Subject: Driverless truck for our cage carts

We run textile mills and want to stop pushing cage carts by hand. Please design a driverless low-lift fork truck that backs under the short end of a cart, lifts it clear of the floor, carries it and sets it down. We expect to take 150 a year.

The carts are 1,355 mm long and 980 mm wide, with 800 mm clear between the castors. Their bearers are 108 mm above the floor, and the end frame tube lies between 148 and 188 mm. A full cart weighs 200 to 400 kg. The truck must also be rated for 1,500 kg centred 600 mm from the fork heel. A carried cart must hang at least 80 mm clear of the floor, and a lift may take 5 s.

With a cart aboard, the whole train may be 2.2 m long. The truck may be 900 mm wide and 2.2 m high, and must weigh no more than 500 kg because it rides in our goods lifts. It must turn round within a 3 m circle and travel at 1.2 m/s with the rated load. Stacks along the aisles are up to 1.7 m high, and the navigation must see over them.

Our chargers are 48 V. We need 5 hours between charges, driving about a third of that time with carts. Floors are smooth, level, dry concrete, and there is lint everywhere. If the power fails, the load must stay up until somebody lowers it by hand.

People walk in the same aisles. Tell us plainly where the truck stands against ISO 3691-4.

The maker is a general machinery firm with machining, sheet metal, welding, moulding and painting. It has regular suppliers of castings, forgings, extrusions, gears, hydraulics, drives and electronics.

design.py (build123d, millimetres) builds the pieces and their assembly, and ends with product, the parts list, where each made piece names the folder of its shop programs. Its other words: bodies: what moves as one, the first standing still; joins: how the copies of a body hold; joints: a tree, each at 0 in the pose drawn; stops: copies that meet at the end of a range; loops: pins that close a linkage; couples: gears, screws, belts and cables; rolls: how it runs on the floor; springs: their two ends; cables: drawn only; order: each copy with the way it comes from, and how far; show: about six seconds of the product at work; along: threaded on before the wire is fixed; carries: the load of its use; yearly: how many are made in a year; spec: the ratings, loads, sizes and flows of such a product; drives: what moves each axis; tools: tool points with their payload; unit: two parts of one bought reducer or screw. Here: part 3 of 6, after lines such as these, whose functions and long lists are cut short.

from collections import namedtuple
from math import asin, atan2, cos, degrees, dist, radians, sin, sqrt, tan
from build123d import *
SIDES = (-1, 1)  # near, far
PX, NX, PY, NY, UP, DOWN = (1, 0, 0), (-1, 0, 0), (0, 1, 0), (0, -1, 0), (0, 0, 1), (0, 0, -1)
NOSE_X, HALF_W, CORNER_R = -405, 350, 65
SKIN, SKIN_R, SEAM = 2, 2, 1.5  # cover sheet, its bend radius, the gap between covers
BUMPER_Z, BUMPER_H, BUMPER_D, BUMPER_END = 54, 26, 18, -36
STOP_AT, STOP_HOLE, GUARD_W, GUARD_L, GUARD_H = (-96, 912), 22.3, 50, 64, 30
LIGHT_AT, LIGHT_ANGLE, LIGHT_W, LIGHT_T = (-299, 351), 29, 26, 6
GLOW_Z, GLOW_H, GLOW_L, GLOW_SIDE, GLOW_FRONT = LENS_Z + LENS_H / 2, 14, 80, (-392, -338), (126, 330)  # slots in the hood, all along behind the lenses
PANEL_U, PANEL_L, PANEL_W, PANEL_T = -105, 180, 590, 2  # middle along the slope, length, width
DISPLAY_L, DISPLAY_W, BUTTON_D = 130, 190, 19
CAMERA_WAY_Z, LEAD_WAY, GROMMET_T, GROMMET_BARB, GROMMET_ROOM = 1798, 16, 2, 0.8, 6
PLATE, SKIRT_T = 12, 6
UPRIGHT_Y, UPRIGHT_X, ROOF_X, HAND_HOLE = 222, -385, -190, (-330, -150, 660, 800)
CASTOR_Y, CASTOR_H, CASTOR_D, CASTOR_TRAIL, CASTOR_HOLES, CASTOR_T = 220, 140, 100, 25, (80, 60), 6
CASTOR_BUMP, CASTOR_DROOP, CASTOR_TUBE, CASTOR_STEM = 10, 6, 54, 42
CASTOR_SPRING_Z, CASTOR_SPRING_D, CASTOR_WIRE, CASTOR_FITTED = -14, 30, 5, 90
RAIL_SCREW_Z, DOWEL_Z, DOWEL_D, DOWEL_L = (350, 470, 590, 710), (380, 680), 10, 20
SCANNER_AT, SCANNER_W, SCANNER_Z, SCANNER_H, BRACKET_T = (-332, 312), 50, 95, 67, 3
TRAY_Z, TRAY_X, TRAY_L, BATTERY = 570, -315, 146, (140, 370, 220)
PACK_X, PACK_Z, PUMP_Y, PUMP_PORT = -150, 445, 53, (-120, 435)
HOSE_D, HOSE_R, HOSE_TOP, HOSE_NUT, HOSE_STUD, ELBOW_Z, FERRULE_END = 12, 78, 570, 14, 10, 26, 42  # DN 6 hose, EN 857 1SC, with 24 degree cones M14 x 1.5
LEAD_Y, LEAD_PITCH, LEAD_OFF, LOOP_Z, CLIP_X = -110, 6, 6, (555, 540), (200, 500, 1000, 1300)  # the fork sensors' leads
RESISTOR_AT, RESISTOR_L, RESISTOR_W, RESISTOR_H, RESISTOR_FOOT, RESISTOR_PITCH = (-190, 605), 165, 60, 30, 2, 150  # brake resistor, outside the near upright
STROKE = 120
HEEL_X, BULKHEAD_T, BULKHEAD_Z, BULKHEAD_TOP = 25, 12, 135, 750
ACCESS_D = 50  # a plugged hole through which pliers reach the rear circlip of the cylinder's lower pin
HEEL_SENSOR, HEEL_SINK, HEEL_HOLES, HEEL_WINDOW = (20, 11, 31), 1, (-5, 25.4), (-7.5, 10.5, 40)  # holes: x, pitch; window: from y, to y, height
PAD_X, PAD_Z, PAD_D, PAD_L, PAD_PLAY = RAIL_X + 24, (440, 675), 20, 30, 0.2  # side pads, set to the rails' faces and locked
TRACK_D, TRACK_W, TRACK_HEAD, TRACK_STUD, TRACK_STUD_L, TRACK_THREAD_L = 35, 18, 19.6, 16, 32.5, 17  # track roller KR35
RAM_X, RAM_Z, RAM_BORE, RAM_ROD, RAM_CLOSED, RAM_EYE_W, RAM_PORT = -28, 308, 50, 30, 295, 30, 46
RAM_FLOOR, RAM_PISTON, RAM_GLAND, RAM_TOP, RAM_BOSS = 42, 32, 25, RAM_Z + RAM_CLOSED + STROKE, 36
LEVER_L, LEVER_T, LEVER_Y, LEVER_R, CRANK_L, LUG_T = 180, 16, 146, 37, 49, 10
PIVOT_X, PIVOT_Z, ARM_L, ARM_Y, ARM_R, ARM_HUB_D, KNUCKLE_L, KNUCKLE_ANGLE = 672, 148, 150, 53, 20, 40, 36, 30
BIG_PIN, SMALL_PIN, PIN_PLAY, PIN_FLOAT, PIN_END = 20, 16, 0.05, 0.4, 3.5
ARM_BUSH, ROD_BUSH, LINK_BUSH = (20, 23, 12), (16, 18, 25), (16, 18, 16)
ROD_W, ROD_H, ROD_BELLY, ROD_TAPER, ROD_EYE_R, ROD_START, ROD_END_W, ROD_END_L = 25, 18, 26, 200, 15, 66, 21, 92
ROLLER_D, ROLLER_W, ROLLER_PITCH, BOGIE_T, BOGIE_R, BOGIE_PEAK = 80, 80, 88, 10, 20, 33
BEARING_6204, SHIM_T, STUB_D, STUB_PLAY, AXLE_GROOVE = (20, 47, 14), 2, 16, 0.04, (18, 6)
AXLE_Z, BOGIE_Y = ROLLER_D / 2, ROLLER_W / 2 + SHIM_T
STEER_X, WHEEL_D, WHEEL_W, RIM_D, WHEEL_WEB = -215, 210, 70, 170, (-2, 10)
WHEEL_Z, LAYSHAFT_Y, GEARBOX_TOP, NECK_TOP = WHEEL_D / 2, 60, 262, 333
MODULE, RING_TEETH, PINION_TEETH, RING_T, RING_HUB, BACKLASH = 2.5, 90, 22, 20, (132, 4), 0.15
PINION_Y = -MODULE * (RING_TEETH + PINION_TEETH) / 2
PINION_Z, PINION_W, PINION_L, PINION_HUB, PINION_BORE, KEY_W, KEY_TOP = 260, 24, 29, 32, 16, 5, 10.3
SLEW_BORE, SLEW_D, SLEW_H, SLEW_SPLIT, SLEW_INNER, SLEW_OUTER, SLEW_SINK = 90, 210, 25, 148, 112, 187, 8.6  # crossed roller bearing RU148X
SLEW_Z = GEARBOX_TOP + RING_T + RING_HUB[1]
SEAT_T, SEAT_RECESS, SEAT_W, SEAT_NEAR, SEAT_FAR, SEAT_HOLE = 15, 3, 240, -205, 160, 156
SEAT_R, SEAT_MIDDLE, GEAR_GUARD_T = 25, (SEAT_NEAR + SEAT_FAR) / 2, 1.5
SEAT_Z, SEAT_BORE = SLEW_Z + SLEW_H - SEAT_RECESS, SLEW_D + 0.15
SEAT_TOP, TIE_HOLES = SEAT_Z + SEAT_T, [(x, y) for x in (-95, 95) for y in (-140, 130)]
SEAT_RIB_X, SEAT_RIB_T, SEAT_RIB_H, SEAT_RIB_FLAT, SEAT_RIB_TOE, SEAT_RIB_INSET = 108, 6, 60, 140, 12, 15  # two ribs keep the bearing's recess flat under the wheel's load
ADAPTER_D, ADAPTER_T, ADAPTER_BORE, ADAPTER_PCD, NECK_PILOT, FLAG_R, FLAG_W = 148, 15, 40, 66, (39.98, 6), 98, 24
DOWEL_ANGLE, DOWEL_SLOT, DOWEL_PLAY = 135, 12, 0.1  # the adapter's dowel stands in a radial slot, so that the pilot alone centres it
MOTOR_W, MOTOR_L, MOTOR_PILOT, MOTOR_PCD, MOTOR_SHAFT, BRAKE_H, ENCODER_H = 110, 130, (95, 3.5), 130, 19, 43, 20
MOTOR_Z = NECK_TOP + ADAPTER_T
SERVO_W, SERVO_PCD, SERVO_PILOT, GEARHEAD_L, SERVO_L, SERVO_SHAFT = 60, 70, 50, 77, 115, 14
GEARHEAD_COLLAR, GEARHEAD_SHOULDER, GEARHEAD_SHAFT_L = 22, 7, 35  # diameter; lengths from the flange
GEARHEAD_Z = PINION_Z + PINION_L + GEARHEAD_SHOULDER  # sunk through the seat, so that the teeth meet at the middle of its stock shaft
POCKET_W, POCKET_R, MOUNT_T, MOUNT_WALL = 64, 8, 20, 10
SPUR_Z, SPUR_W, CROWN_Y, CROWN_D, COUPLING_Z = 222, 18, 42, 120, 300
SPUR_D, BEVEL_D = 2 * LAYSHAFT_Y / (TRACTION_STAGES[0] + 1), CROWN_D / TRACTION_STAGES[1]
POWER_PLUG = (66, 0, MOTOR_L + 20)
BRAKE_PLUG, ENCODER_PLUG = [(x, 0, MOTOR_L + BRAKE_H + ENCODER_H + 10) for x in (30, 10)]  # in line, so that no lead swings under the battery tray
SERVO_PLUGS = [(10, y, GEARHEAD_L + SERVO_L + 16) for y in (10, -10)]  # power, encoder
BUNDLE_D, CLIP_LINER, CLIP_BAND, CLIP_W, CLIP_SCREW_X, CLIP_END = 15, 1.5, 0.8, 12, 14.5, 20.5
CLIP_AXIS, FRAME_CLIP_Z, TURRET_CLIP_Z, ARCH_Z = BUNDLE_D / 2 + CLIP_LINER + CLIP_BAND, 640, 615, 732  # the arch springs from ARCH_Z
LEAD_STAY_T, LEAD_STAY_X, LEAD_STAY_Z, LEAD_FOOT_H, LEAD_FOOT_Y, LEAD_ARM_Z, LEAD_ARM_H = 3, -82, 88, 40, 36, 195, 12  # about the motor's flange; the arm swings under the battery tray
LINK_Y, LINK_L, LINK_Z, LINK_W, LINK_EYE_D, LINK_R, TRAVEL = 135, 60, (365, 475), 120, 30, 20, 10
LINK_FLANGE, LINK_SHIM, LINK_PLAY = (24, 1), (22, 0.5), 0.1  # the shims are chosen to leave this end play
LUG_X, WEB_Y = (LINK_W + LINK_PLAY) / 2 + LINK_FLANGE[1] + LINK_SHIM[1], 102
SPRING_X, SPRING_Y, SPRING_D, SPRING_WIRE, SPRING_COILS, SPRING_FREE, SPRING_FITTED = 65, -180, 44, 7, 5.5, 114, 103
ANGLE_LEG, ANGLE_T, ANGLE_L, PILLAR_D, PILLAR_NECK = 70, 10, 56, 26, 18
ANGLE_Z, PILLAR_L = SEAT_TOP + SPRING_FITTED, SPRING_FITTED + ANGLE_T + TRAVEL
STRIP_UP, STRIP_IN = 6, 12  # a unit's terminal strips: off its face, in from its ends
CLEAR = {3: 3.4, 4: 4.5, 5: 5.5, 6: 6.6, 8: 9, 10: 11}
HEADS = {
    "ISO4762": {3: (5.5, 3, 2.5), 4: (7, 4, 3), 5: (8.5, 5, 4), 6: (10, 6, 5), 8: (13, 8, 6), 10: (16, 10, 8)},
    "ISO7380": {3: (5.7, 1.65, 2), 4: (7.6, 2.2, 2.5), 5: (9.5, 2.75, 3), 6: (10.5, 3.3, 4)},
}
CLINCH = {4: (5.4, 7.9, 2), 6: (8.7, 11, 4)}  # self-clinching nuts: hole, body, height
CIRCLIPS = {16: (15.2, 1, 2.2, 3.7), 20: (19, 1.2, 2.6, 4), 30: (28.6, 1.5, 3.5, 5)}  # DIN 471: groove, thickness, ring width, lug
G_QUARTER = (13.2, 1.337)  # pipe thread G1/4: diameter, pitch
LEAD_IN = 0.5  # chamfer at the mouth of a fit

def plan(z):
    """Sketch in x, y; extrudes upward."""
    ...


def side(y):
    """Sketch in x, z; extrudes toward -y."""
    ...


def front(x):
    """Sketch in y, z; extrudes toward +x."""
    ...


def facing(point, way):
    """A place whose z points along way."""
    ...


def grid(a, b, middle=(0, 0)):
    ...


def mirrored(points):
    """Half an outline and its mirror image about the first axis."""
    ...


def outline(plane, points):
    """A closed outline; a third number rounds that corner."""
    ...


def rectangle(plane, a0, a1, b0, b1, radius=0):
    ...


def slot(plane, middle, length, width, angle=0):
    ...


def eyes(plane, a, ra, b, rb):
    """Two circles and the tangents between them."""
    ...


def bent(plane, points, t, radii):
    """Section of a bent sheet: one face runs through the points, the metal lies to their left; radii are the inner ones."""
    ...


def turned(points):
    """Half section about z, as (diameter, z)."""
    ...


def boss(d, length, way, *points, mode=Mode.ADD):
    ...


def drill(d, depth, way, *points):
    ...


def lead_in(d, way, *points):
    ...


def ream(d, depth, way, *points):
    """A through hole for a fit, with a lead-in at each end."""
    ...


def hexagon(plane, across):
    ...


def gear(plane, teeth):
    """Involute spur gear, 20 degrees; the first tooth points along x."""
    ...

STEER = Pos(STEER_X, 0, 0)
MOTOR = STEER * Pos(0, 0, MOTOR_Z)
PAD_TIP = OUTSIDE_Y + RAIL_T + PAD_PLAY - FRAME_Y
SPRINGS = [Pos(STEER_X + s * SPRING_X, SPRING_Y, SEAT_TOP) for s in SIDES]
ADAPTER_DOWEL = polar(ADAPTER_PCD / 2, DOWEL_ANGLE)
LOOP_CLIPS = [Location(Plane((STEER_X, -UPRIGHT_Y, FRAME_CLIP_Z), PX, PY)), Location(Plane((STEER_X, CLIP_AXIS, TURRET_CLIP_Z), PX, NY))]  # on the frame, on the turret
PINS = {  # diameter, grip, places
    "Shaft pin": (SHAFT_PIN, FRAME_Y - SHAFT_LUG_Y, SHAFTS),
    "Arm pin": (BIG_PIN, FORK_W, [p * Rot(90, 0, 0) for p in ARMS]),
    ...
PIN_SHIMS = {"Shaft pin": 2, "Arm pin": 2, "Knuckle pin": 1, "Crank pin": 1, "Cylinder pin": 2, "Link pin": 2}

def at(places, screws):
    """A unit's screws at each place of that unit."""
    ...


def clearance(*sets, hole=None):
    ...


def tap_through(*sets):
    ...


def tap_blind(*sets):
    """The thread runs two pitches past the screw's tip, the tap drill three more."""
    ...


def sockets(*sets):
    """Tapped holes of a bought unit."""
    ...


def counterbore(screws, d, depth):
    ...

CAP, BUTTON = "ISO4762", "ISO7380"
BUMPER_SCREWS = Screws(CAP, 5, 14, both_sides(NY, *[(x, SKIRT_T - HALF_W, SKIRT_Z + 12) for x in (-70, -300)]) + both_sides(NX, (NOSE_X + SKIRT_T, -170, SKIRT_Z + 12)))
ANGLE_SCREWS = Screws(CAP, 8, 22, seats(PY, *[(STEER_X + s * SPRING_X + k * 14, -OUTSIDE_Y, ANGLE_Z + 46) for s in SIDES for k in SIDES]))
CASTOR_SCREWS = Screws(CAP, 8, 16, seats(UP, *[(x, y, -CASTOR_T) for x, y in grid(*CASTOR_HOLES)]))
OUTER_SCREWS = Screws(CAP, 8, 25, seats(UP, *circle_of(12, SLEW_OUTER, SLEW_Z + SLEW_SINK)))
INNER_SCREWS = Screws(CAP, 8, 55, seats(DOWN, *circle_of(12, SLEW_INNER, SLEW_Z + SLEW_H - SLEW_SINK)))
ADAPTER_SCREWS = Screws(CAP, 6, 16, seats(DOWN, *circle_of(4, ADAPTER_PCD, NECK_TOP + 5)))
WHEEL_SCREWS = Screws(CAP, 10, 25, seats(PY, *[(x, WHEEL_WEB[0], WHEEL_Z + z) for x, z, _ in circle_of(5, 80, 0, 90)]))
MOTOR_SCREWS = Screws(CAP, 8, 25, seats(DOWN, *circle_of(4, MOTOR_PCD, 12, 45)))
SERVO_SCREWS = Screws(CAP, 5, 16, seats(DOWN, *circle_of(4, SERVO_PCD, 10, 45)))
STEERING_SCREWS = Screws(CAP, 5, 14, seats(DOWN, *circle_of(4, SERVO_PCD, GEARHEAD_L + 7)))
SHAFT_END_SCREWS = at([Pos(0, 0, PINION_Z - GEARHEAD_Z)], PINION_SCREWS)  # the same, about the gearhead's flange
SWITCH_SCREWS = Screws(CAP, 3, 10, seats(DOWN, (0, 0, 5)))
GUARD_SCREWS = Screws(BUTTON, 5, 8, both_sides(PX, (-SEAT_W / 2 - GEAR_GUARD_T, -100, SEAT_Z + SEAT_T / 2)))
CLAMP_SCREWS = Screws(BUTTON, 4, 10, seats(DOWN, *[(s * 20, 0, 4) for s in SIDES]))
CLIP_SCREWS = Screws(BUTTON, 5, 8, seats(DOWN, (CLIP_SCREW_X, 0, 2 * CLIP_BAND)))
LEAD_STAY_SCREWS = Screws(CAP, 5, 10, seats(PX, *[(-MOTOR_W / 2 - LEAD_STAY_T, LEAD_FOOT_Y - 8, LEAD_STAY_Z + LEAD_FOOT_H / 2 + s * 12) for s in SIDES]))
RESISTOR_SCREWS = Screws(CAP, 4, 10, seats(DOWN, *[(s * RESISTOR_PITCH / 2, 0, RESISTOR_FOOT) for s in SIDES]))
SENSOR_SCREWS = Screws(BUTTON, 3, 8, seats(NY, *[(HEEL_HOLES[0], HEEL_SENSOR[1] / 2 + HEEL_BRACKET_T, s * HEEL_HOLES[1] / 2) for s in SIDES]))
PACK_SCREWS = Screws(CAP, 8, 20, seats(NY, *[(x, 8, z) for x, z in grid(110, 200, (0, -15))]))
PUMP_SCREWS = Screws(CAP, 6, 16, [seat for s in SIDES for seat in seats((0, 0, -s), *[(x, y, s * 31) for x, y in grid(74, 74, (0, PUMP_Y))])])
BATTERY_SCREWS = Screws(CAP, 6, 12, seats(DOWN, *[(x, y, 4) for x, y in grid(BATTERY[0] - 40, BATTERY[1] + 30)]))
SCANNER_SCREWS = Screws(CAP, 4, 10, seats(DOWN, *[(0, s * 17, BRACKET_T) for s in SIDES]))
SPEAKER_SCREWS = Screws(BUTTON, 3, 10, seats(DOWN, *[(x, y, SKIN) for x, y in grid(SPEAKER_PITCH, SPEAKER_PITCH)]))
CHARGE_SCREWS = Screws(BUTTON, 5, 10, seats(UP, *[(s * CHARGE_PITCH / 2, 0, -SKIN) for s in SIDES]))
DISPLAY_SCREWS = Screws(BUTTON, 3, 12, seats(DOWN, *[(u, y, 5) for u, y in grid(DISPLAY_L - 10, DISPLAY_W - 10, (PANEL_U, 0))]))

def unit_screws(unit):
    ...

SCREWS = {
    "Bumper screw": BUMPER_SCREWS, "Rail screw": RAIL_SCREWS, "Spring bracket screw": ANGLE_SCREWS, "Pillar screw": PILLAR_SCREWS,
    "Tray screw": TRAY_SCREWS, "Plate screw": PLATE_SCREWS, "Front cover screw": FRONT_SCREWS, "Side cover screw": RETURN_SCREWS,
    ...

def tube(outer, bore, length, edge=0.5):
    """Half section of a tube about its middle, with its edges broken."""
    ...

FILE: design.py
def make_bogie_stub():
    d, out, spigot = BIG_PIN - PIN_PLAY, ARM_Y + PLATE - BOGIE_Y - BOGIE_T, 2 - BOGIE_T
    with BuildPart() as stub:
        revolve(turned([(0, spigot), (STUB_D - STUB_PLAY - 1, spigot), (STUB_D - STUB_PLAY, spigot + 0.5), (STUB_D - STUB_PLAY, 0), (d, 0), (d, out - 1), (d - 2, out), (0, out)]), Axis.Z)
    return stub.part


def grooved_pin(d, half, groove_d, groove_at, groove_w):
    end = [(d, groove_at), (groove_d, groove_at), (groove_d, groove_at + groove_w), (d, groove_at + groove_w), (d, half - 0.5), (d - 1, half), (0, half)]
    with BuildPart() as pin:
        revolve(turned(mirrored(end)), Axis.Z)
    return pin.part


def make_roller_axle():
    groove_d, groove_w = AXLE_GROOVE
    return grooved_pin(BIG_PIN - 0.02, BOGIE_Y + BOGIE_T, groove_d, BOGIE_Y + (BOGIE_T - groove_w) / 2, groove_w)


def pin_for(name):
    d, grip, _ = PINS[name]
    groove_d, t = CIRCLIPS[d][:2]
    half = grip / 2 + PIN_SHIMS[name]
    return grooved_pin(d - PIN_PLAY, half + t + PIN_END, groove_d, half + PIN_FLOAT, t + 0.1)


def make_shaft_pin():
    return pin_for("Shaft pin")


def make_arm_pin():
    return pin_for("Arm pin")


def make_knuckle_pin():
    return pin_for("Knuckle pin")


def make_crank_pin():
    return pin_for("Crank pin")


def make_cylinder_pin():
    return pin_for("Cylinder pin")


def make_link_pin():
    return pin_for("Link pin")


# ---------------------------------------------------------------- steered drive and suspension, about the steering axis


def gearhead_pocket(z, inset=0):
    half = POCKET_W / 2 - inset
    return rectangle(plan(z), -half, half, PINION_Y - half, PINION_Y + half, POCKET_R - inset)


def make_drive_seat():
    half = SEAT_W / 2
    with BuildPart() as seat:
        extrude(outline(plan(SEAT_Z), [(-half, SEAT_NEAR, SEAT_R), (half, SEAT_NEAR, SEAT_R), (half, SEAT_FAR, SEAT_R), (-half, SEAT_FAR, SEAT_R)]), SEAT_T)
        drill(SEAT_HOLE, SEAT_T, UP, (0, 0, SEAT_Z))
        drill(SEAT_BORE, SEAT_RECESS, UP, (0, 0, SEAT_Z))
        lead_in(SEAT_BORE, UP, (0, 0, SEAT_Z))
        extrude(gearhead_pocket(SEAT_Z), SEAT_T, mode=Mode.SUBTRACT)
        drill(CLEAR[6], SEAT_T, UP, *[(*p, SEAT_Z) for p in TIE_HOLES])  # for cable ties
        tap_through(OUTER_SCREWS, *[at([STEER.inverse()], SCREWS[name]) for name in ("Pillar screw", "End stop screw")])
        tap_blind(*[at([STEER.inverse()], SCREWS[name]) for name in ("Switch screw", "Guard screw")])
    return seat.part


def make_gearhead_mount():
    half, low = POCKET_W / 2 + MOUNT_WALL, SEAT_Z - MOUNT_T
    near, far = PINION_Y - half, PINION_Y + POCKET_W / 2 - POCKET_R
    with BuildPart() as mount:  # welded under the seat's window; its pocket is open toward the slewing ring
        extrude(outline(plan(low), [(-half, near, POCKET_R), (half, near, POCKET_R), (half, far), (-half, far)]), MOUNT_T)
        extrude(gearhead_pocket(low, 1), MOUNT_T)
        extrude(gearhead_pocket(GEARHEAD_Z), MOUNT_T, mode=Mode.SUBTRACT)
        drill(SERVO_PILOT, MOUNT_T, UP, (0, PINION_Y, low))
        lead_in(SERVO_PILOT, DOWN, (0, PINION_Y, GEARHEAD_Z))
        tap_through(at([STEER.inverse()], SCREWS["Gearhead screw"]))
    return mount.part


def make_gear_guard():
    half = (SEAT_FAR - SEAT_NEAR) / 2
    with BuildPart() as guard:  # two of them skirt the seat, against fingers and lint
        extrude(bent(plan(GEARBOX_TOP), mirrored([(-SEAM / 2, -half), (-SEAT_W / 2, -half)]), GEAR_GUARD_T, SEAT_R), SEAT_TOP - GEARBOX_TOP)
        clearance(GUARD_SCREWS)
    return guard.part


def make_seat_lug():
    with BuildPart() as lug:
        extrude(outline(front(0), [(WEB_Y - 5, SEAT_TOP), (LINK_Y + LINK_R, SEAT_TOP), (LINK_Y + LINK_R, LINK_Z[1] + LINK_R, 15), (WEB_Y - 5, LINK_Z[1] + LINK_R, 5)]), PLATE)
        ream(SMALL_PIN, PLATE, PX, *[(0, LINK_Y, z) for z in LINK_Z])
    return lug.part


def make_seat_web():
    with BuildPart() as web:
        extrude(rectangle(side(WEB_Y + LUG_T), -LUG_X, LUG_X, SEAT_TOP, LINK_Z[1] + 10), LUG_T)
    return web.part


def make_seat_rib():
    near, far, flat = SEAT_NEAR + SEAT_RIB_INSET, SEAT_FAR - SEAT_RIB_INSET, SEAT_RIB_FLAT / 2
    with BuildPart() as rib:  # it spans from the springs to the lugs, with a fillet weld of leg 4 along each side
        extrude(outline(front(0), [(near, 0), (far, 0), (far, SEAT_RIB_TOE), (flat, SEAT_RIB_H), (-flat, SEAT_RIB_H), (near, SEAT_RIB_TOE)]), SEAT_RIB_T)
    return rib.part


def make_link_eye():
    with BuildPart() as eye:
        revolve(tube(LINK_EYE_D, LINK_BUSH[1], LINK_W), Axis.Z)
    return eye.part


def make_link_web():
    x, y = LINK_W / 2 - LINK_BUSH[2], (LINK_L - LINK_EYE_D) / 2
    with BuildPart() as web:
        extrude(rectangle(plan(-LUG_T / 2), -x, x, -y, y), LUG_T)
    return web.part


def make_spring_bracket():
    wall = -UPRIGHT_Y - SPRING_Y
    with BuildPart() as bracket:  # equal angle 70 x 10, about the spring's top
        corner = [(0, 0), (ANGLE_LEG, 0), (ANGLE_LEG, ANGLE_T), (ANGLE_T, ANGLE_T), (ANGLE_T, ANGLE_LEG), (0, ANGLE_LEG)]
        extrude(outline(front(-ANGLE_L / 2), [(wall + y, z) for y, z in corner]), ANGLE_L)
        drill(PILLAR_NECK + 3, ANGLE_T, UP, (0, 0, 0))
        tap_through(at([(SPRINGS[0] * Pos(0, 0, SPRING_FITTED)).inverse()], ANGLE_SCREWS))
    return bracket.part


def make_spring_pillar():
    shoulder = SPRING_FITTED - TRAVEL
    with BuildPart() as pillar:
        revolve(turned([(CLEAR[10], 0), (PILLAR_D - 1, 0), (PILLAR_D, 0.5), (PILLAR_D, shoulder), (PILLAR_NECK, shoulder), (PILLAR_NECK, PILLAR_L - 0.5), (PILLAR_NECK - 1, PILLAR_L), (CLEAR[10], PILLAR_L)]), Axis.Z)
    return pillar.part


def make_suspension_spring():
    return ring(SPRING_D, SPRING_D - 2 * SPRING_WIRE, SPRING_FITTED)


def make_ring_gear():
    hub_d, hub_h = RING_HUB
    with BuildPart() as wheel:
        extrude(gear(plan(GEARBOX_TOP), RING_TEETH), RING_T)
        boss(hub_d, hub_h, UP, (0, 0, GEARBOX_TOP + RING_T))
        ream(SLEW_BORE, RING_T + hub_h, UP, (0, 0, GEARBOX_TOP))
        clearance(INNER_SCREWS)
    return wheel.part


def make_pinion():
    with BuildPart() as pinion:
        extrude(gear(plan(0), PINION_TEETH), PINION_W)
        boss(PINION_HUB, PINION_L, UP, (0, 0, 0))
        ream(PINION_BORE, PINION_L, UP, (0, 0, 0))
        extrude(rectangle(plan(0), 0, KEY_TOP, -KEY_W / 2, KEY_W / 2), PINION_L, mode=Mode.SUBTRACT)  # keyway DIN 6885
    return pinion.part


def dowel_slot(wider=0):
    return slot(plan(NECK_TOP), ADAPTER_DOWEL, DOWEL_SLOT + wider, DOWEL_D + DOWEL_PLAY + wider, DOWEL_ANGLE)


def make_motor_adapter():
    pilot_d, pilot_h = MOTOR_PILOT
    with BuildPart() as adapter:
        boss(ADAPTER_D, ADAPTER_T, UP, (0, 0, NECK_TOP))
        extrude(rectangle(plan(NECK_TOP), -FLAG_W / 2, FLAG_W / 2, 0, FLAG_R, 3), ADAPTER_T)  # passes the switches and meets the end stops
        drill(ADAPTER_BORE, ADAPTER_T, UP, (0, 0, NECK_TOP))  # H7, on the gearbox's pilot
        lead_in(ADAPTER_BORE, UP, (0, 0, NECK_TOP))
        extrude(dowel_slot(), ADAPTER_T, mode=Mode.SUBTRACT)  # the dowel clocks the flag and takes the end stops' blow
        extrude(dowel_slot(2 * LEAD_IN), LEAD_IN, taper=45, mode=Mode.SUBTRACT)
        drill(pilot_d, pilot_h, DOWN, (0, 0, MOTOR_Z))
        lead_in(pilot_d, DOWN, (0, 0, MOTOR_Z))
        clearance(ADAPTER_SCREWS)
        counterbore(ADAPTER_SCREWS, 11, ADAPTER_T)
        tap_through(at([Pos(0, 0, MOTOR_Z)], MOTOR_SCREWS))
    return adapter.part

def make_lead_stay():
    face, top, near, far = -MOTOR_W / 2, TURRET_CLIP_Z - MOTOR_Z + 10, -CLIP_AXIS, CLIP_END + 4
    leg, foot_top, arm_top = face - 2 * LEAD_STAY_T - 1, LEAD_STAY_Z + LEAD_FOOT_H, LEAD_ARM_Z + LEAD_ARM_H
    web = [(leg, foot_top), (LEAD_STAY_X, foot_top), (LEAD_STAY_X, arm_top, 15), (near, arm_top, 8), (near, top, 5), (far, top, 5), (far, LEAD_ARM_Z, 25), (leg, LEAD_ARM_Z, 8)]
    with BuildPart() as stay:  # about the motor's flange: it holds the leads on the steering axis, so that the plugs take no pull or twist
        extrude(bent(plan(LEAD_STAY_Z), [(LEAD_STAY_X, CLIP_AXIS), (face, CLIP_AXIS), (face, LEAD_FOOT_Y)], LEAD_STAY_T, LEAD_STAY_T), LEAD_FOOT_H)
        extrude(outline(side(CLIP_AXIS + LEAD_STAY_T), web), LEAD_STAY_T)
        clearance(LEAD_STAY_SCREWS)
        tap_through(at([MOTOR.inverse() * LOOP_CLIPS[1]], CLIP_SCREWS))
    return stay.part


# ---------------------------------------------------------------- standard parts


def ring(outer, bore, height, z=0):
    with BuildPart() as part:
        revolve(turned([(bore, z), (outer, z), (outer, z + height), (bore, z + height)]), Axis.Z)
    return part.part


def round_part(points):
    with BuildPart() as part:
        revolve(turned(points), Axis.Z)
    return part.part


def make_screw(standard, d, length):
    with BuildPart() as screw:
        shank = [(0, -length), (0.8 * d, -length), (d, 0.1 * d - length), (d, 0)]
        if standard == "ISO4026":
            height, key, head = 0, d / 2, [(0, 0)]
        else:
            across, height, key = HEADS[standard][d]
            crown = [(across, 0.9 * height), (0.9 * across, height)] if standard == CAP else [(across, 0.15 * height), (0.85 * across, 0.55 * height), (0.62 * across, height)]
            head = [(across, 0), *crown, (0, height)]
        revolve(turned(shank + head), Axis.Z)
        extrude(hexagon(plan(height), key), -0.4 * d, mode=Mode.SUBTRACT)
    return screw.part


def make_nut(d, across, height, z=0):
    with BuildPart() as nut:
        extrude(hexagon(plan(z), across), height)
        drill(d, height, UP, (0, 0, z))
    return nut.part


def make_dowel(d):
    return round_part([(0, 0), (d - 1, 0), (d, 1), (d, DOWEL_L - 1), (d - 1, DOWEL_L), (0, DOWEL_L)])


def make_side_pad():
    """Flat-point set screw, about the cheek's outer face."""
    top = PAD_TIP + PAD_L
    with BuildPart() as pad:
        revolve(turned([(0, PAD_TIP), (PAD_D - 5, PAD_TIP), (PAD_D, PAD_TIP + 2.5), (PAD_D, top - 1), (PAD_D - 2, top), (0, top)]), Axis.Z)
        extrude(hexagon(plan(top), PAD_D / 2), -8, mode=Mode.SUBTRACT)
    return pad.part


def make_lock_nut():
    """Nylon-insert nut M3."""
    with BuildPart() as nut:
        add(make_nut(3, 5.5, 2.4))
        add(ring(5, 3, 1.6, 2.4))
    return nut.part


def make_clinch_nut(d):
    hole, body, height = CLINCH[d]
    return round_part([(d, -0.9), (hole, -0.9), (hole, 0), (body, 0), (body, height), (d, height)])


def make_standoff(d, across, length, stud=0):
    """Hexagon stand-off, tapped through, or tapped at the top with a stud below."""
    with BuildPart() as post:
        extrude(hexagon(plan(0), across), length)
        drill(d, min(length - 2, 10) if stud else length, DOWN, (0, 0, length))
        if stud:
            boss(d, stud, DOWN, (0, 0, 0))
    return post.part


def make_circlip(d):
    groove, t, width, lug = CIRCLIPS[d]
    with BuildPart() as clip:
        with BuildSketch():
            with Locations((0, 0.2 * width)):
                Circle(groove / 2 + 0.8 * width)
            with Locations(*[(s * lug, -groove / 2 - lug / 2 + 0.8) for s in SIDES]):
                Circle(lug / 2 + 0.3)
                Circle(0.9, mode=Mode.SUBTRACT)
            Circle(groove / 2, mode=Mode.SUBTRACT)
            Rectangle(3, groove, align=(Align.CENTER, Align.MAX), mode=Mode.SUBTRACT)
        extrude(amount=t)
    return clip.part


def make_bush(size):
    """PTFE-lined wrapped bush, from its outer end at z = 0 downward."""
    bore, outer, length = size
    return round_part([(bore, 0), (outer, 0), (outer, 1 - length), (outer - 0.7, -length), (bore, -length)])


def make_flanged_bush():
    (bore, outer, length), (flange, t) = LINK_BUSH, LINK_FLANGE
    return round_part([(bore, t), (flange, t), (flange, 0), (outer, 0), (outer, 1 - length), (outer - 0.7, -length), (bore, -length)])


def make_lead_clamp():
    with BuildPart() as clamp:
        extrude(rectangle(plan(0), -26, 26, -6, 6, 3), 4)
        extrude(rectangle(plan(0), -14, 14, -6, 6), LEAD_OFF + 4)
        drill(3, 12, PY, *[((k - 1.5) * LEAD_PITCH, -6, LEAD_OFF) for k in range(4)])
        clearance(CLAMP_SCREWS)
    return clamp.part


def make_lead_clip():
    """About its lead, which runs along x."""
    with BuildPart() as clip:
        extrude(outline(front(-8), [(-6, 4), (-6, 2.5), (-3.5, 2.5), (-3.5, -3.5, 2), (3.5, -3.5, 2), (3.5, 2.5), (6, 2.5), (6, 4)]), 16)
        drill(3.2, 16, PX, (-8, 0, 0))
    return clip.part


def make_loop_clip():
    """A loop clamp's steel band, on the face that it is screwed to; the bundle runs along y."""
    with BuildPart() as band:
        boss(2 * CLIP_AXIS, CLIP_W, PY, (0, -CLIP_W / 2, CLIP_AXIS))
        extrude(rectangle(plan(0), 0, CLIP_END, -CLIP_W / 2, CLIP_W / 2), 2 * CLIP_BAND)
        drill(BUNDLE_D + 2 * CLIP_LINER, CLIP_W, PY, (0, -CLIP_W / 2, CLIP_AXIS))
        clearance(CLIP_SCREWS, hole=5.3)
    return band.part


def make_grommet(hole, plate):
    """Push-in grommet with a tapered barb; the plate lies from z = 0 downward."""
    t = GROMMET_T
    bore, lip, barb = hole - 2 * t, hole + 2 * t, hole + 2 * GROMMET_BARB
    return round_part([(bore, t, 0.8), (lip, t, 0.8), (lip, 0), (hole, 0), (hole, -plate), (barb, -plate), (hole - 1, -plate - t), (bore, -plate - t, 0.8)])


def make_access_plug():
    """A blind grommet."""
    with BuildPart() as plug:
        add(make_grommet(ACCESS_D, BULKHEAD_T))
        boss(ACCESS_D, GROMMET_T, UP, (0, 0, 0))
    return plug.part


def make_eye_bolt():
    with BuildPart() as bolt:
        revolve(turned([(0, -13), (8, -13), (8, 0), (20, 0), (20, 3), (12, 11), (0, 11)]), Axis.Z)
        with Locations(Location((0, 0, 26), (90, 0, 0))):
            Torus(14, 4)
    return bolt.part


def make_rod_end():
    with BuildPart() as eye:
        boss(42, 15, PY, (0, -7.5, 0))
        boss(24, ROD_END_W, PY, (0, -ROD_END_W / 2, 0))
        boss(16, ROD_END_L - 22, PX, (22, 0, 0))
        extrude(rectangle(side(7.5), 10, 24, -8.5, 8.5), 15)
        drill(SMALL_PIN, ROD_END_W, PY, (0, -ROD_END_W / 2, 0))
    return eye.part


def make_track_stud():
    top, d, tip = TRACK_HEAD, TRACK_STUD - 0.02, -TRACK_STUD_L
    with BuildPart() as stud:
        revolve(turned([(0, tip), (d - 2, tip), (d, tip + 1), (d, 0), (27.6, 0), (27.6, 2.4), (22, 2.4), (22, top - 2.4), (27.6, top - 2.4), (27.6, top), (0, top)]), Axis.Z)
        extrude(hexagon(plan(top), 8), -6, mode=Mode.SUBTRACT)
    return stud.part


def make_track_ring():
    low, top = (TRACK_HEAD - TRACK_W) / 2, (TRACK_HEAD + TRACK_W) / 2
    return round_part([(22.1, 2.5), (28, 2.5), (28, low), (TRACK_D, low, 1), (TRACK_D, top, 1), (28, top), (28, TRACK_HEAD - 2.5), (22.1, TRACK_HEAD - 2.5)])


def make_roller_core():
    _, outer, width = BEARING_6204
    seat = outer - 0.012  # M7
    return round_part(mirrored([(outer - 7, ROLLER_W / 2 - width), (seat, ROLLER_W / 2 - width), (seat, ROLLER_W / 2 - 0.5), (seat + 1, ROLLER_W / 2), (ROLLER_D - 20, ROLLER_W / 2)]))


def make_roller_tread():
    return round_part(mirrored([(ROLLER_D - 20, ROLLER_W / 2), (ROLLER_D, ROLLER_W / 2, 3)]))


def make_castor_plate():
    """The top plate, with the tube that guides the stem and holds the spring."""
    seat = CASTOR_SPRING_Z + CASTOR_FITTED
    step, bore = seat - CASTOR_BUMP - 12 - CASTOR_DROOP, CASTOR_STEM + 0.1
    with BuildPart() as plate:
        extrude(rectangle(plan(-CASTOR_T), -50, 50, -40, 40, 8), CASTOR_T)
        revolve(turned([(0, 0), (CASTOR_TUBE, 0), (CASTOR_TUBE, seat + 4, 2), (0, seat + 4)]), Axis.Z)
        revolve(turned([(0, -CASTOR_T), (bore, -CASTOR_T), (bore, step), (bore + 5, step), (bore + 5, seat), (0, seat)]), Axis.Z, mode=Mode.SUBTRACT)
        clearance(CASTOR_SCREWS)
    return plate.part


def make_castor_stem():
    """The swivel race on its hollow stem, whose collar ends the droop."""
    race, top, d = -CASTOR_T - CASTOR_BUMP, CASTOR_SPRING_Z + CASTOR_FITTED - CASTOR_BUMP - 4, CASTOR_STEM
    kingpin = [(0, race - 18), (20, race - 18), (20, race - 15.2), (14, race - 15.2), (14, race - 5)]
    hollow = [(CASTOR_SPRING_D + 2, top), (CASTOR_SPRING_D + 2, CASTOR_SPRING_Z), (0, CASTOR_SPRING_Z)]
    return round_part([*kingpin, (62, race - 5), (62, race), (d, race), (d, top - 8), (d + 4, top - 8), (d + 4, top), *hollow])


def make_castor_fork():
    axle, crown = (CASTOR_TRAIL, CASTOR_D / 2 - CASTOR_H), -CASTOR_T - CASTOR_BUMP - 11
    with BuildPart() as fork:
        extrude(bent(front(-40), [(23, -CASTOR_H), (23, crown), (-23, crown), (-23, -CASTOR_H)], 4, 4), 90)
        extrude(outline(side(0), [(-30, crown), (-30, crown - 11), (axle[0] - 8, axle[1] - 14, 12), (axle[0] + 14, axle[1] - 14, 12), (32, crown)]), 25, both=True, mode=Mode.INTERSECT)
        boss(66, 6, UP, (0, 0, crown - 0.1))
        drill(14.2, 12, DOWN, (0, 0, crown + 6))
        boss(12, 46, PY, (axle[0], -23, axle[1]))
    return fork.part


def make_castor_wheel():
    return round_part(mirrored([(12.1, 18.8), (30, 18.8), (30, 12), (74, 12), (76, 17), (CASTOR_D, 17, 6)]))


# ---------------------------------------------------------------- hydraulics


def ram_eye(plane):
    """A cylinder's eye about its pin, with its neck toward the plane's y."""
    with BuildPart() as eye:
        extrude(outline(plane, [(-20, -20, 19), (20, -20, 19), (20, 24), (-20, 24)]), RAM_EYE_W / 2, both=True)
        with Locations(plane):
            Cylinder(BIG_PIN / 2 + 0.05, RAM_EYE_W, mode=Mode.SUBTRACT)
    return eye.part


def make_cylinder_barrel():
    head, outer = RAM_FLOOR + RAM_PISTON + STROKE, RAM_BORE + 10
    with BuildPart() as barrel:
        revolve(turned([(0, 24), (outer, 24, 2), (outer, head + RAM_GLAND, 2), (RAM_ROD + 0.1, head + RAM_GLAND), (RAM_ROD + 0.1, head), (RAM_BORE, head), (RAM_BORE, RAM_FLOOR), (0, RAM_FLOOR)]), Axis.Z)
        add(ram_eye(front(0)))
        for s in SIDES:  # two ports: the hose's, with a hose-burst valve in it, and the pressure sensor's, G1/4
            boss(22, RAM_BOSS - RAM_BORE / 2 - 2, (0, -s, 0), (0, s * RAM_BOSS, RAM_PORT))
        boss(HOSE_NUT, HOSE_STUD, PY, (0, RAM_BOSS, RAM_PORT))
        drill(G_QUARTER[0], 9, PY, (0, -RAM_BOSS, RAM_PORT))
    return barrel.part


def make_cylinder_rod():
    piston = RAM_FLOOR - RAM_CLOSED
    with BuildPart() as rod:
        revolve(turned([(0, piston), (RAM_BORE - 0.1, piston), (RAM_BORE - 0.1, piston + RAM_PISTON), (RAM_ROD, piston + RAM_PISTON), (RAM_ROD, -24), (0, -24)]), Axis.Z)
        add(ram_eye(Plane((0, 0, 0), PX, PY)))
    return rod.part


def make_hose_elbow():
    """A swivel nut about its port, and the ferrule that is crimped on the hose."""
    with BuildPart() as elbow:
        add(make_nut(HOSE_NUT, 17, 15, 1))
        boss(HOSE_NUT, ELBOW_Z - HOSE_STUD + 7, UP, (0, 0, HOSE_STUD))
        boss(11, 12, PX, (0, 0, ELBOW_Z))
        boss(HOSE_D + 5, FERRULE_END - 12, PX, (12, 0, ELBOW_Z))
    return elbow.part


def make_pressure_sensor():
    with BuildPart() as sensor:
        extrude(hexagon(plan(0), 22), 8)
        revolve(turned([(0, -8), (G_QUARTER[0], -8), (G_QUARTER[0], 8), (21, 8), (21, 38, 2), (14, 38), (14, 48), (0, 48)]), Axis.Z)
    return sensor.part


def make_pump_manifold():
    port = (PUMP_PORT[0] - PACK_X, 0, PUMP_PORT[1] - PACK_Z)
    with BuildPart() as pack:
        extrude(rectangle(side(8), -65, 65, -130, 100, 6), 8)
        extrude(rectangle(plan(-25), -45, 45, 8, 98, 4), 50)
        boss(22, PLATE, NY, port)  # pressure port
        boss(HOSE_NUT, PLATE + HOSE_STUD, NY, port)
        boss(16, 10, NX, (-45, 30, 0))  # relief valve
        boss(30, 25, NX, (-45, 72, -10))  # lowering solenoid
        boss(16, 35, NX, (-45, 72, -10))  # its knob lowers a dead truck's forks
        boss(20, 8, PY, (0, 98, 0))  # filler and breather plug
        clearance(PACK_SCREWS)
        sockets(PUMP_SCREWS)
    return pack.part


def make_pump_motor():
    with BuildPart() as motor:
        revolve(turned([(0, 25), (80, 25), (80, 160), (84, 160), (84, 185, 5), (0, 185)]), Axis.Z)
        extrude(rectangle(plan(25), -44, 44, -44, 44, 7), 6)
        boss(24, 10, UP, (0, 0, 185))
        clearance(at([Pos(0, -PUMP_Y, 0)], PUMP_SCREWS))
    return motor.part


def make_oil_tank():
    with BuildPart() as tank:
        revolve(turned([(0, -185), (88, -185, 12), (88, -25), (0, -25)]), Axis.Z)
        extrude(rectangle(plan(-31), -45, 45, -45, 45, 7), 6)
        revolve(turned([(0, -182), (82, -182, 9), (82, -25), (0, -25)]), Axis.Z, mode=Mode.SUBTRACT)
        clearance(at([Pos(0, -PUMP_Y, 0)], PUMP_SCREWS))
    return tank.part


# ---------------------------------------------------------------- traction and steering units


def make_slew_outer():
    with BuildPart() as outer:
        revolve(tube(SLEW_D, SLEW_SPLIT + 0.1, SLEW_H).moved(Pos(0, 0, SLEW_Z + SLEW_H / 2)), Axis.Z)
        clearance(OUTER_SCREWS)
        counterbore(OUTER_SCREWS, 14, SLEW_SINK)
    return outer.part


def make_slew_inner():
    with BuildPart() as inner:
        revolve(tube(SLEW_SPLIT, SLEW_BORE, SLEW_H).moved(Pos(0, 0, SLEW_Z + SLEW_H / 2)), Axis.Z)
        clearance(INNER_SCREWS)
        counterbore(INNER_SCREWS, 14, SLEW_SINK)
    return inner.part


def gearbox_input(play):
    return turned([(0, SPUR_Z - play), (SPUR_D - 0.5 + 2 * play, SPUR_Z - play), (SPUR_D - 0.5 + 2 * play, COUPLING_Z - 10 - play), (32 + 2 * play, COUPLING_Z - 10 - play), (32 + 2 * play, NECK_TOP - 5 + play), (28 + 2 * play, NECK_TOP - 5 + play), (28 + 2 * play, NECK_TOP), (0, NECK_TOP)])


def gearbox_layshaft(play):
    wheel, low = 2 * LAYSHAFT_Y - SPUR_D - 0.5 + 2 * play, WHEEL_Z + CROWN_D / 2 - 16 - play
    return turned([(0, low), (BEVEL_D - 4 + 2 * play, low), (BEVEL_D + 2 * play, low + 16), (BEVEL_D + 2 * play, SPUR_Z - play), (wheel, SPUR_Z - play), (wheel, SPUR_Z + SPUR_W + play), (0, SPUR_Z + SPUR_W + play)])


def gearbox_output(play):
    """About the wheel's axle, with z along +y."""
    near, far = CROWN_Y - play, LAYSHAFT_Y - BEVEL_D / 2 - 0.5 + play
    return [(40 + 2 * play, WHEEL_WEB[1] + 14), (40 + 2 * play, near), (CROWN_D + 2 * play, near), (CROWN_D + 2 * play, far), (40 + 2 * play, far), (40 + 2 * play, 88 + play), (0, 88 + play)]


WHEEL_AXLE = facing((0, 0, WHEEL_Z), PY)


def make_gearbox_case():
    roof, leg = WHEEL_D + 6, WHEEL_W / 2 + 2
    with BuildPart() as case:
        extrude(eyes(plan(roof), (0, 0), 72, (0, LAYSHAFT_Y), 56), GEARBOX_TOP - roof)
        boss(SLEW_BORE - 0.05, NECK_TOP - GEARBOX_TOP, UP, (0, 0, GEARBOX_TOP))
        extrude(eyes(side(95), (0, WHEEL_Z), 68, (0, roof - 5), 42), 95 - leg)
        boss(76, leg - WHEEL_WEB[1] - 16, NY, (0, leg, WHEEL_Z))  # taper bearings and lip seal
        pilot, top = NECK_PILOT[0], NECK_TOP + NECK_PILOT[1]
        revolve(turned([(28.1, NECK_TOP), (pilot, NECK_TOP), (pilot, top - LEAD_IN), (pilot - 2 * LEAD_IN, top), (28.1, top)]), Axis.Z)
        drill(DOWEL_D, DOWEL_L / 2, DOWN, (*ADAPTER_DOWEL, NECK_TOP))
        revolve(gearbox_input(0.05), Axis.Z, mode=Mode.SUBTRACT)
        revolve(Pos(0, LAYSHAFT_Y, 0) * gearbox_layshaft(0.1), Axis((0, LAYSHAFT_Y, 0), UP), mode=Mode.SUBTRACT)
        revolve(WHEEL_AXLE * turned([(0, WHEEL_WEB[1] + 14), *gearbox_output(0.1)]), Axis((0, 0, WHEEL_Z), PY), mode=Mode.SUBTRACT)
        sockets(INNER_SCREWS, ADAPTER_SCREWS)
    return case.part


def keyed(d, width, top, z0, z1, play=0, mode=Mode.ADD):
    """A shaft with its parallel key toward +x, or the bore for it."""
    boss(d + play, z1 - z0, UP, (0, 0, z0), mode=mode)
    extrude(rectangle(plan(z0), 0, top + play, -(width + play) / 2, (width + play) / 2), z1 - z0, mode=mode)


def make_gearbox_input():
    with BuildPart() as shaft:
        revolve(gearbox_input(0), Axis.Z)
        keyed(MOTOR_SHAFT, 6, 12, COUPLING_Z, NECK_TOP, 0.02, Mode.SUBTRACT)
    return shaft.part


def make_gearbox_layshaft():
    with BuildPart() as shaft:
        revolve(gearbox_layshaft(0), Axis.Z)
    return shaft.part


def make_gearbox_output():
    near, face = WHEEL_WEB
    with BuildPart() as shaft:
        revolve(WHEEL_AXLE * turned([(0, near), (48, near), (49.95, near + 1), (49.95, face), (106, face), (106, face + 14), *gearbox_output(0)]), Axis((0, 0, WHEEL_Z), PY))
        sockets(WHEEL_SCREWS)
    return shaft.part


def make_wheel_hub():
    near, face = WHEEL_WEB
    rim = [(50, near), (RIM_D - 22, near, 4), (RIM_D - 20, -WHEEL_W / 2), (RIM_D, -WHEEL_W / 2), (RIM_D, WHEEL_W / 2), (RIM_D - 20, WHEEL_W / 2), (RIM_D - 22, face, 4), (50, face)]
    with BuildPart() as hub:
        revolve(WHEEL_AXLE * turned(rim), Axis((0, 0, WHEEL_Z), PY))
        clearance(WHEEL_SCREWS)
    return hub.part


def make_wheel_tyre():
    return round_part(mirrored([(RIM_D, WHEEL_W / 2), (WHEEL_D, WHEEL_W / 2, 9)]))


def servo_frame(width, pcd, flange, low, high):
    """A servo's square flange and body, fluted at the corners for the screws."""
    with BuildPart() as frame:
        extrude(rectangle(plan(low), -width / 2, width / 2, -width / 2, width / 2, 3), high - low)
        corner = pcd / 2 / sqrt(2) - width / 13
        for i, k in grid(2, 2):
            extrude(outline(plan(max(low, flange)), [(i * corner, k * corner, width / 13), (i * width, k * corner), (i * width, k * width), (i * corner, k * width)]), high, mode=Mode.SUBTRACT)
    return frame.part


def make_motor_case():
    with BuildPart() as case:
        add(servo_frame(MOTOR_W, MOTOR_PCD, 12, 0, MOTOR_L))
        boss(MOTOR_PILOT[0] - 0.05, MOTOR_PILOT[1] - 0.5, DOWN, (0, 0, 0))
        extrude(rectangle(plan(MOTOR_L - 36), MOTOR_W / 2 - 2, POWER_PLUG[0] + 11, -13, 13, 3), 28)
        boss(20, 30, DOWN, POWER_PLUG)
        drill(98, MOTOR_L - 32, UP, (0, 0, 16))
        drill(MOTOR_SHAFT + 1.1, MOTOR_L + 5, UP, (0, 0, -5))
        clearance(MOTOR_SCREWS)
        sockets(LEAD_STAY_SCREWS)
    return case.part


def make_motor_rotor():
    with BuildPart() as rotor:
        revolve(turned([(0, -5), (MOTOR_SHAFT + 1, -5), (MOTOR_SHAFT + 1, 16.1), (30, 16.1), (30, 28), (57, 28), (57, MOTOR_L - 28), (30, MOTOR_L - 28), (30, MOTOR_L - 16.1), (MOTOR_SHAFT + 1, MOTOR_L - 16.1), (MOTOR_SHAFT + 1, MOTOR_L + 6), (80, MOTOR_L + 6), (80, MOTOR_L + 13), (12, MOTOR_L + 13), (12, MOTOR_L + BRAKE_H + 8), (0, MOTOR_L + BRAKE_H + 8)]), Axis.Z)
        keyed(MOTOR_SHAFT, 6, 12, COUPLING_Z + 3 - MOTOR_Z, NECK_TOP - MOTOR_Z)
        boss(MOTOR_SHAFT, MOTOR_Z - NECK_TOP, DOWN, (0, 0, 0))
    return rotor.part


def make_motor_brake():
    z = MOTOR_L
    with BuildPart() as brake:
        revolve(turned([(21, z), (103, z), (103, z + BRAKE_H, 2), (14, z + BRAKE_H), (14, z + 13.2), (82, z + 13.2), (82, z + 5.8), (21, z + 5.8)]), Axis.Z)
        revolve(Rot(0, 0, 80) * turned([(106, z + 20), (112, z + 20), (112, z + 34), (106, z + 34)]), Axis.Z, 200)
        boss(8, 4, PY, (0, -54, z + 27), (0, 50, z + 27))
        boss(8, 50, UP, (-58, 0, z + 22))
        boss(7, 14, DOWN, *[(0, s * 53, z + 20) for s in SIDES])  # the release's return springs
        extrude(rectangle(plan(z + 4), -60, -50, -12, 8, 1), 12)  # microswitch on the armature: the brake is open or shut
    return brake.part


def make_motor_encoder():
    z = MOTOR_L + BRAKE_H
    with BuildPart() as cap:
        revolve(turned([(12.2, z), (90, z), (90, z + ENCODER_H, 3), (0, z + ENCODER_H), (0, z + 9), (12.2, z + 9)]), Axis.Z)
        boss(14, 10, DOWN, BRAKE_PLUG, ENCODER_PLUG)
    return cap.part


def make_gearhead_case():
    with BuildPart() as case:
        extrude(rectangle(plan(0), -SERVO_W / 2, SERVO_W / 2, -SERVO_W / 2, SERVO_W / 2, 3), 10)
        extrude(Rot(0, 0, 45) * rectangle(plan(GEARHEAD_L - 10), -SERVO_W / 2, SERVO_W / 2, -SERVO_W / 2, SERVO_W / 2, 3), 10)
        boss(SERVO_W - 2, GEARHEAD_L, UP, (0, 0, 0))
        boss(SERVO_PILOT - 0.05, 4, DOWN, (0, 0, 0))
        drill(GEARHEAD_COLLAR + 0.1, 20, UP, (0, 0, -4))
        drill(46, GEARHEAD_L - 28, UP, (0, 0, 14))
        drill(26.2, 16, DOWN, (0, 0, GEARHEAD_L))
        clearance(SERVO_SCREWS)
        sockets(STEERING_SCREWS)
    return case.part


def make_gearhead_output():
    with BuildPart() as shaft:  # the end screw draws the pinion up to the shoulder
        revolve(turned([(0, -GEARHEAD_SHOULDER), (GEARHEAD_COLLAR, -GEARHEAD_SHOULDER), (GEARHEAD_COLLAR, 14.1), (45, 14.1), (45, 50), (0, 50)]), Axis.Z)
        keyed(PINION_BORE - 0.03, KEY_W - 0.06, KEY_TOP - 0.3, -GEARHEAD_SHAFT_L, -GEARHEAD_SHOULDER)
        sockets(SHAFT_END_SCREWS)
    return shaft.part


def make_gearhead_input():
    with BuildPart() as sun:
        revolve(turned([(0, 50.5), (32, 50.5), (32, GEARHEAD_L - 14.1), (26, GEARHEAD_L - 14.1), (26, GEARHEAD_L), (0, GEARHEAD_L)]), Axis.Z)
        keyed(SERVO_SHAFT, 5, 9, GEARHEAD_L - 22, GEARHEAD_L, 0.02, Mode.SUBTRACT)
    return sun.part


def make_servo_case():
    with BuildPart() as case:
        add(servo_frame(SERVO_W, SERVO_PCD, GEARHEAD_L + 7, GEARHEAD_L, GEARHEAD_L + SERVO_L), rotation=(0, 0, 45))
        drill(SERVO_SHAFT + 0.2, SERVO_L - 15, UP, (0, 0, GEARHEAD_L))
        drill(31, 66, UP, (0, 0, GEARHEAD_L + 12))
        boss(14, 16, DOWN, *SERVO_PLUGS)
        clearance(STEERING_SCREWS)
    return case.part


def make_servo_rotor():
    z, d = GEARHEAD_L, SERVO_SHAFT
    with BuildPart() as rotor:
        revolve(turned([(0, z), (d, z), (d, z + 12.1), (30, z + 12.1), (30, z + 77.9), (d, z + 77.9), (d, z + SERVO_L - 17), (0, z + SERVO_L - 17)]), Axis.Z)
        keyed(d, 5, 9, z - 20, z - 0.5)
        boss(d, 1, DOWN, (0, 0, z))
    return rotor.part


# ---------------------------------------------------------------- electrics and fittings


def make_unit(unit):
    """A housed unit on two ears, with a terminal strip along its upper and lower edge."""
    with BuildPart() as case:
        extrude(rectangle(plan(0), -unit.w / 2, unit.w / 2, -unit.h / 2, unit.h / 2, 3), unit.d)
        for seat in unit_screws(unit).seats:
            extrude(rectangle(plan(0), seat.position.X - 8, seat.position.X + 8, seat.position.Y - 7, seat.position.Y + 7, 1), 3)
        for s in SIDES:
            extrude(rectangle(plan(unit.d), 5 - unit.w / 2, unit.w / 2 - 5, s * (unit.h / 2 - STRIP_IN) - 7, s * (unit.h / 2 - STRIP_IN) + 7), STRIP_UP)
        if unit.h > 100:  # cooling slots
            with Locations((0, 0, unit.d)), GridLocations(8, 0, unit.w // 8 - 1, 1):
                Box(4, unit.h - 50, 16, mode=Mode.SUBTRACT)
        clearance(unit_screws(unit))
    return case.part


def make_brake_resistor():
    half, body = RESISTOR_W / 2, RESISTOR_PITCH / 2 - 8
    with BuildPart() as case:  # the upright is its heat sink
        extrude(rectangle(plan(0), -RESISTOR_L / 2, RESISTOR_L / 2, -half, half, 3), RESISTOR_FOOT)
        extrude(rectangle(plan(0), -body, body, -half, half), RESISTOR_H)
        with Locations((0, 0, RESISTOR_H)), GridLocations(0, 8, 1, 7):
            Box(2 * body, 4, 6, mode=Mode.SUBTRACT)
        clearance(RESISTOR_SCREWS)
    return case.part


def make_battery():
    length, width, height = BATTERY
    with BuildPart() as pack:
        extrude(rectangle(plan(0), -length / 2, length / 2, -width / 2, width / 2, 8), height)
        extrude(rectangle(plan(0), 8 - length / 2, length / 2 - 8, -width / 2 - 25, width / 2 + 25, 5), 4)
        extrude(bent(front(-10), [(70, height), (70, height + 35), (-70, height + 35), (-70, height)], 8, 8), 20)  # handle
        extrude(rectangle(plan(height), 25, 60, 90, 150, 3), 16)  # power and charge plugs
        clearance(BATTERY_SCREWS)
    return pack.part


def make_bumper():
    line = mirrored([(BUMPER_END, -HALF_W), (NOSE_X, -HALF_W)])
    with BuildPart() as edge:
        extrude(bent(plan(BUMPER_Z), line, BUMPER_D, CORNER_R), BUMPER_H)
        fillet([e for e in edge.edges().filter_by(Axis.Z, reverse=True) if e.length > 2 * BUMPER_D and (abs(e.center().Y) > HALF_W + 5 or e.center().X < NOSE_X - 5 or e.geom_type == GeomType.CIRCLE and e.radius > CORNER_R + 5)], 7)
        for s in SIDES:  # the end caps' joints and screws
            screw = (BUMPER_END - 6.5, s * (HALF_W + BUMPER_D), BUMPER_Z + BUMPER_H / 2)
            boss(7, 1.5, (0, s, 0), screw)
            extrude(hexagon(Plane(screw, z_dir=(0, s, 0)), 2.5), 1.5, mode=Mode.SUBTRACT)
            extrude(rectangle(plan(BUMPER_Z), BUMPER_END - 14, BUMPER_END - 13, s * (HALF_W + BUMPER_D) - 3, s * (HALF_W + BUMPER_D) + 3), BUMPER_H, mode=Mode.SUBTRACT)
        sockets(BUMPER_SCREWS)
    return edge.part


def make_scanner_body():
    with BuildPart() as body:
        extrude(rectangle(plan(-35), -SCANNER_W / 2, SCANNER_W / 2, -SCANNER_W / 2, SCANNER_W / 2, 8), 35)
        sockets(SCANNER_SCREWS)
    return body.part


def make_scanner_window():
    return round_part([(0, -SCANNER_H), (40, -SCANNER_H, 2), (44, -35), (0, -35)])


def make_barrel_sensor(d, length, face=0):
    """A threaded barrel that looks along +z."""
    return round_part([(0, face - length), (d, face - length), (d, face), (0, face)])


def make_heel_sensor():
    """About the point where its beam leaves the bulkhead's load face."""
    depth, width, height = HEEL_SENSOR
    with BuildPart() as sensor:
        extrude(rectangle(plan(-height / 2), -HEEL_SINK - depth, -HEEL_SINK, -width / 2, width / 2, 1), height)
        drill(6, 0.5, NX, *[(-HEEL_SINK, 0, s * 4) for s in SIDES])  # lenses
        sockets(SENSOR_SCREWS)
    return sensor.part


def make_flat_switch():
    with BuildPart() as switch:
        extrude(rectangle(plan(0), -5, 15, -6, 6, 1), 8)
        clearance(SWITCH_SCREWS)
        counterbore(SWITCH_SCREWS, 6, 3)
    return switch.part


def make_stop_body():
    return round_part([(0, -13), (22, -13), (22, SKIN), (29.5, SKIN), (29.5, 13, 1), (18.2, 13), (18.2, 4), (0, 4)])


def make_stop_head():
    return round_part([(0, 10), (18, 10), (18, 22), (38, 22, 1.5), (38, 39, 8), (0, 39)])


def make_stop_guard():
    with BuildPart() as guard:
        extrude(slot(plan(0), (0, 0), GUARD_L, GUARD_W), GUARD_H)
        extrude(slot(plan(SKIN), (0, 0), GUARD_L - 8, GUARD_W - 8), GUARD_H, mode=Mode.SUBTRACT)
        drill(STOP_HOLE, SKIN, UP, (0, 0, 0))
    return guard.part


def make_stop_contacts():
    with BuildPart() as contacts:
        extrude(rectangle(plan(-19), -15, 15, -15, 15, 2), 6)
        with Locations((0, 0, -33)), GridLocations(10, 0, 2, 1):
            Box(9.7, 38, 28)
    return contacts.part


def make_push_button():
    return round_part([(0, -30), (BUTTON_D - 4, -30), (BUTTON_D - 4, -16), (BUTTON_D, -16), (BUTTON_D, 0), (25, 0), (25, 4), (22, 7), (16, 7), (16, 10, 1), (0, 10)])


def make_key_switch():
    with BuildPart() as switch:
        revolve(turned([(0, -30), (BUTTON_D, -30), (BUTTON_D, 0), (26, 0), (26, 10, 2), (0, 10)]), Axis.Z)
        extrude(outline(side(3), [(-6, 10), (6, 10), (12, 22, 5), (12, 34, 6), (-12, 34, 6), (-12, 22, 5)]), 6)
    return switch.part


def make_display():
    u, y = DISPLAY_L / 2, DISPLAY_W / 2
    with BuildPart() as display:
        extrude(rectangle(plan(0), PANEL_U - u, PANEL_U + u, -y, y, 6), 5)
        extrude(rectangle(plan(4), PANEL_U - u + 18, PANEL_U + u - 18, 18 - y, y - 18), 1, mode=Mode.SUBTRACT)
        extrude(rectangle(plan(-28), PANEL_U - u + 11, PANEL_U + u - 11, 11 - y, y - 11, 3), 28)
        clearance(DISPLAY_SCREWS)
    return display.part


def make_speaker():
    with BuildPart() as speaker:
        extrude(rectangle(plan(-4), -40, 40, -40, 40, 6), 4)
        revolve(turned([(0, -36), (50, -36), (50, -22), (56, -22), (72, -4), (0, -4)]), Axis.Z)
        revolve(turned([(0, -12), (22, -16), (68, 0), (0, 0)]), Axis.Z, mode=Mode.SUBTRACT)
        clearance(SPEAKER_SCREWS)
    return speaker.part


def make_charge_block():
    with BuildPart() as block:
        extrude(rectangle(plan(0), -65, 65, -30, 30, 5), 12)
        boss(36, 14, DOWN, (0, 0, 0))
        sockets(CHARGE_SCREWS)
    return block.part


def make_charge_pad():
    with BuildPart() as pad:
        extrude(rectangle(plan(12), -18, 18, -24, 24, 3), 3)
    return pad.part


def make_light_module():
    with BuildPart() as module:
        extrude(slot(plan(0), LIGHT_AT, GLOW_L + 10, LIGHT_W, LIGHT_ANGLE), LIGHT_T)
    return module.part
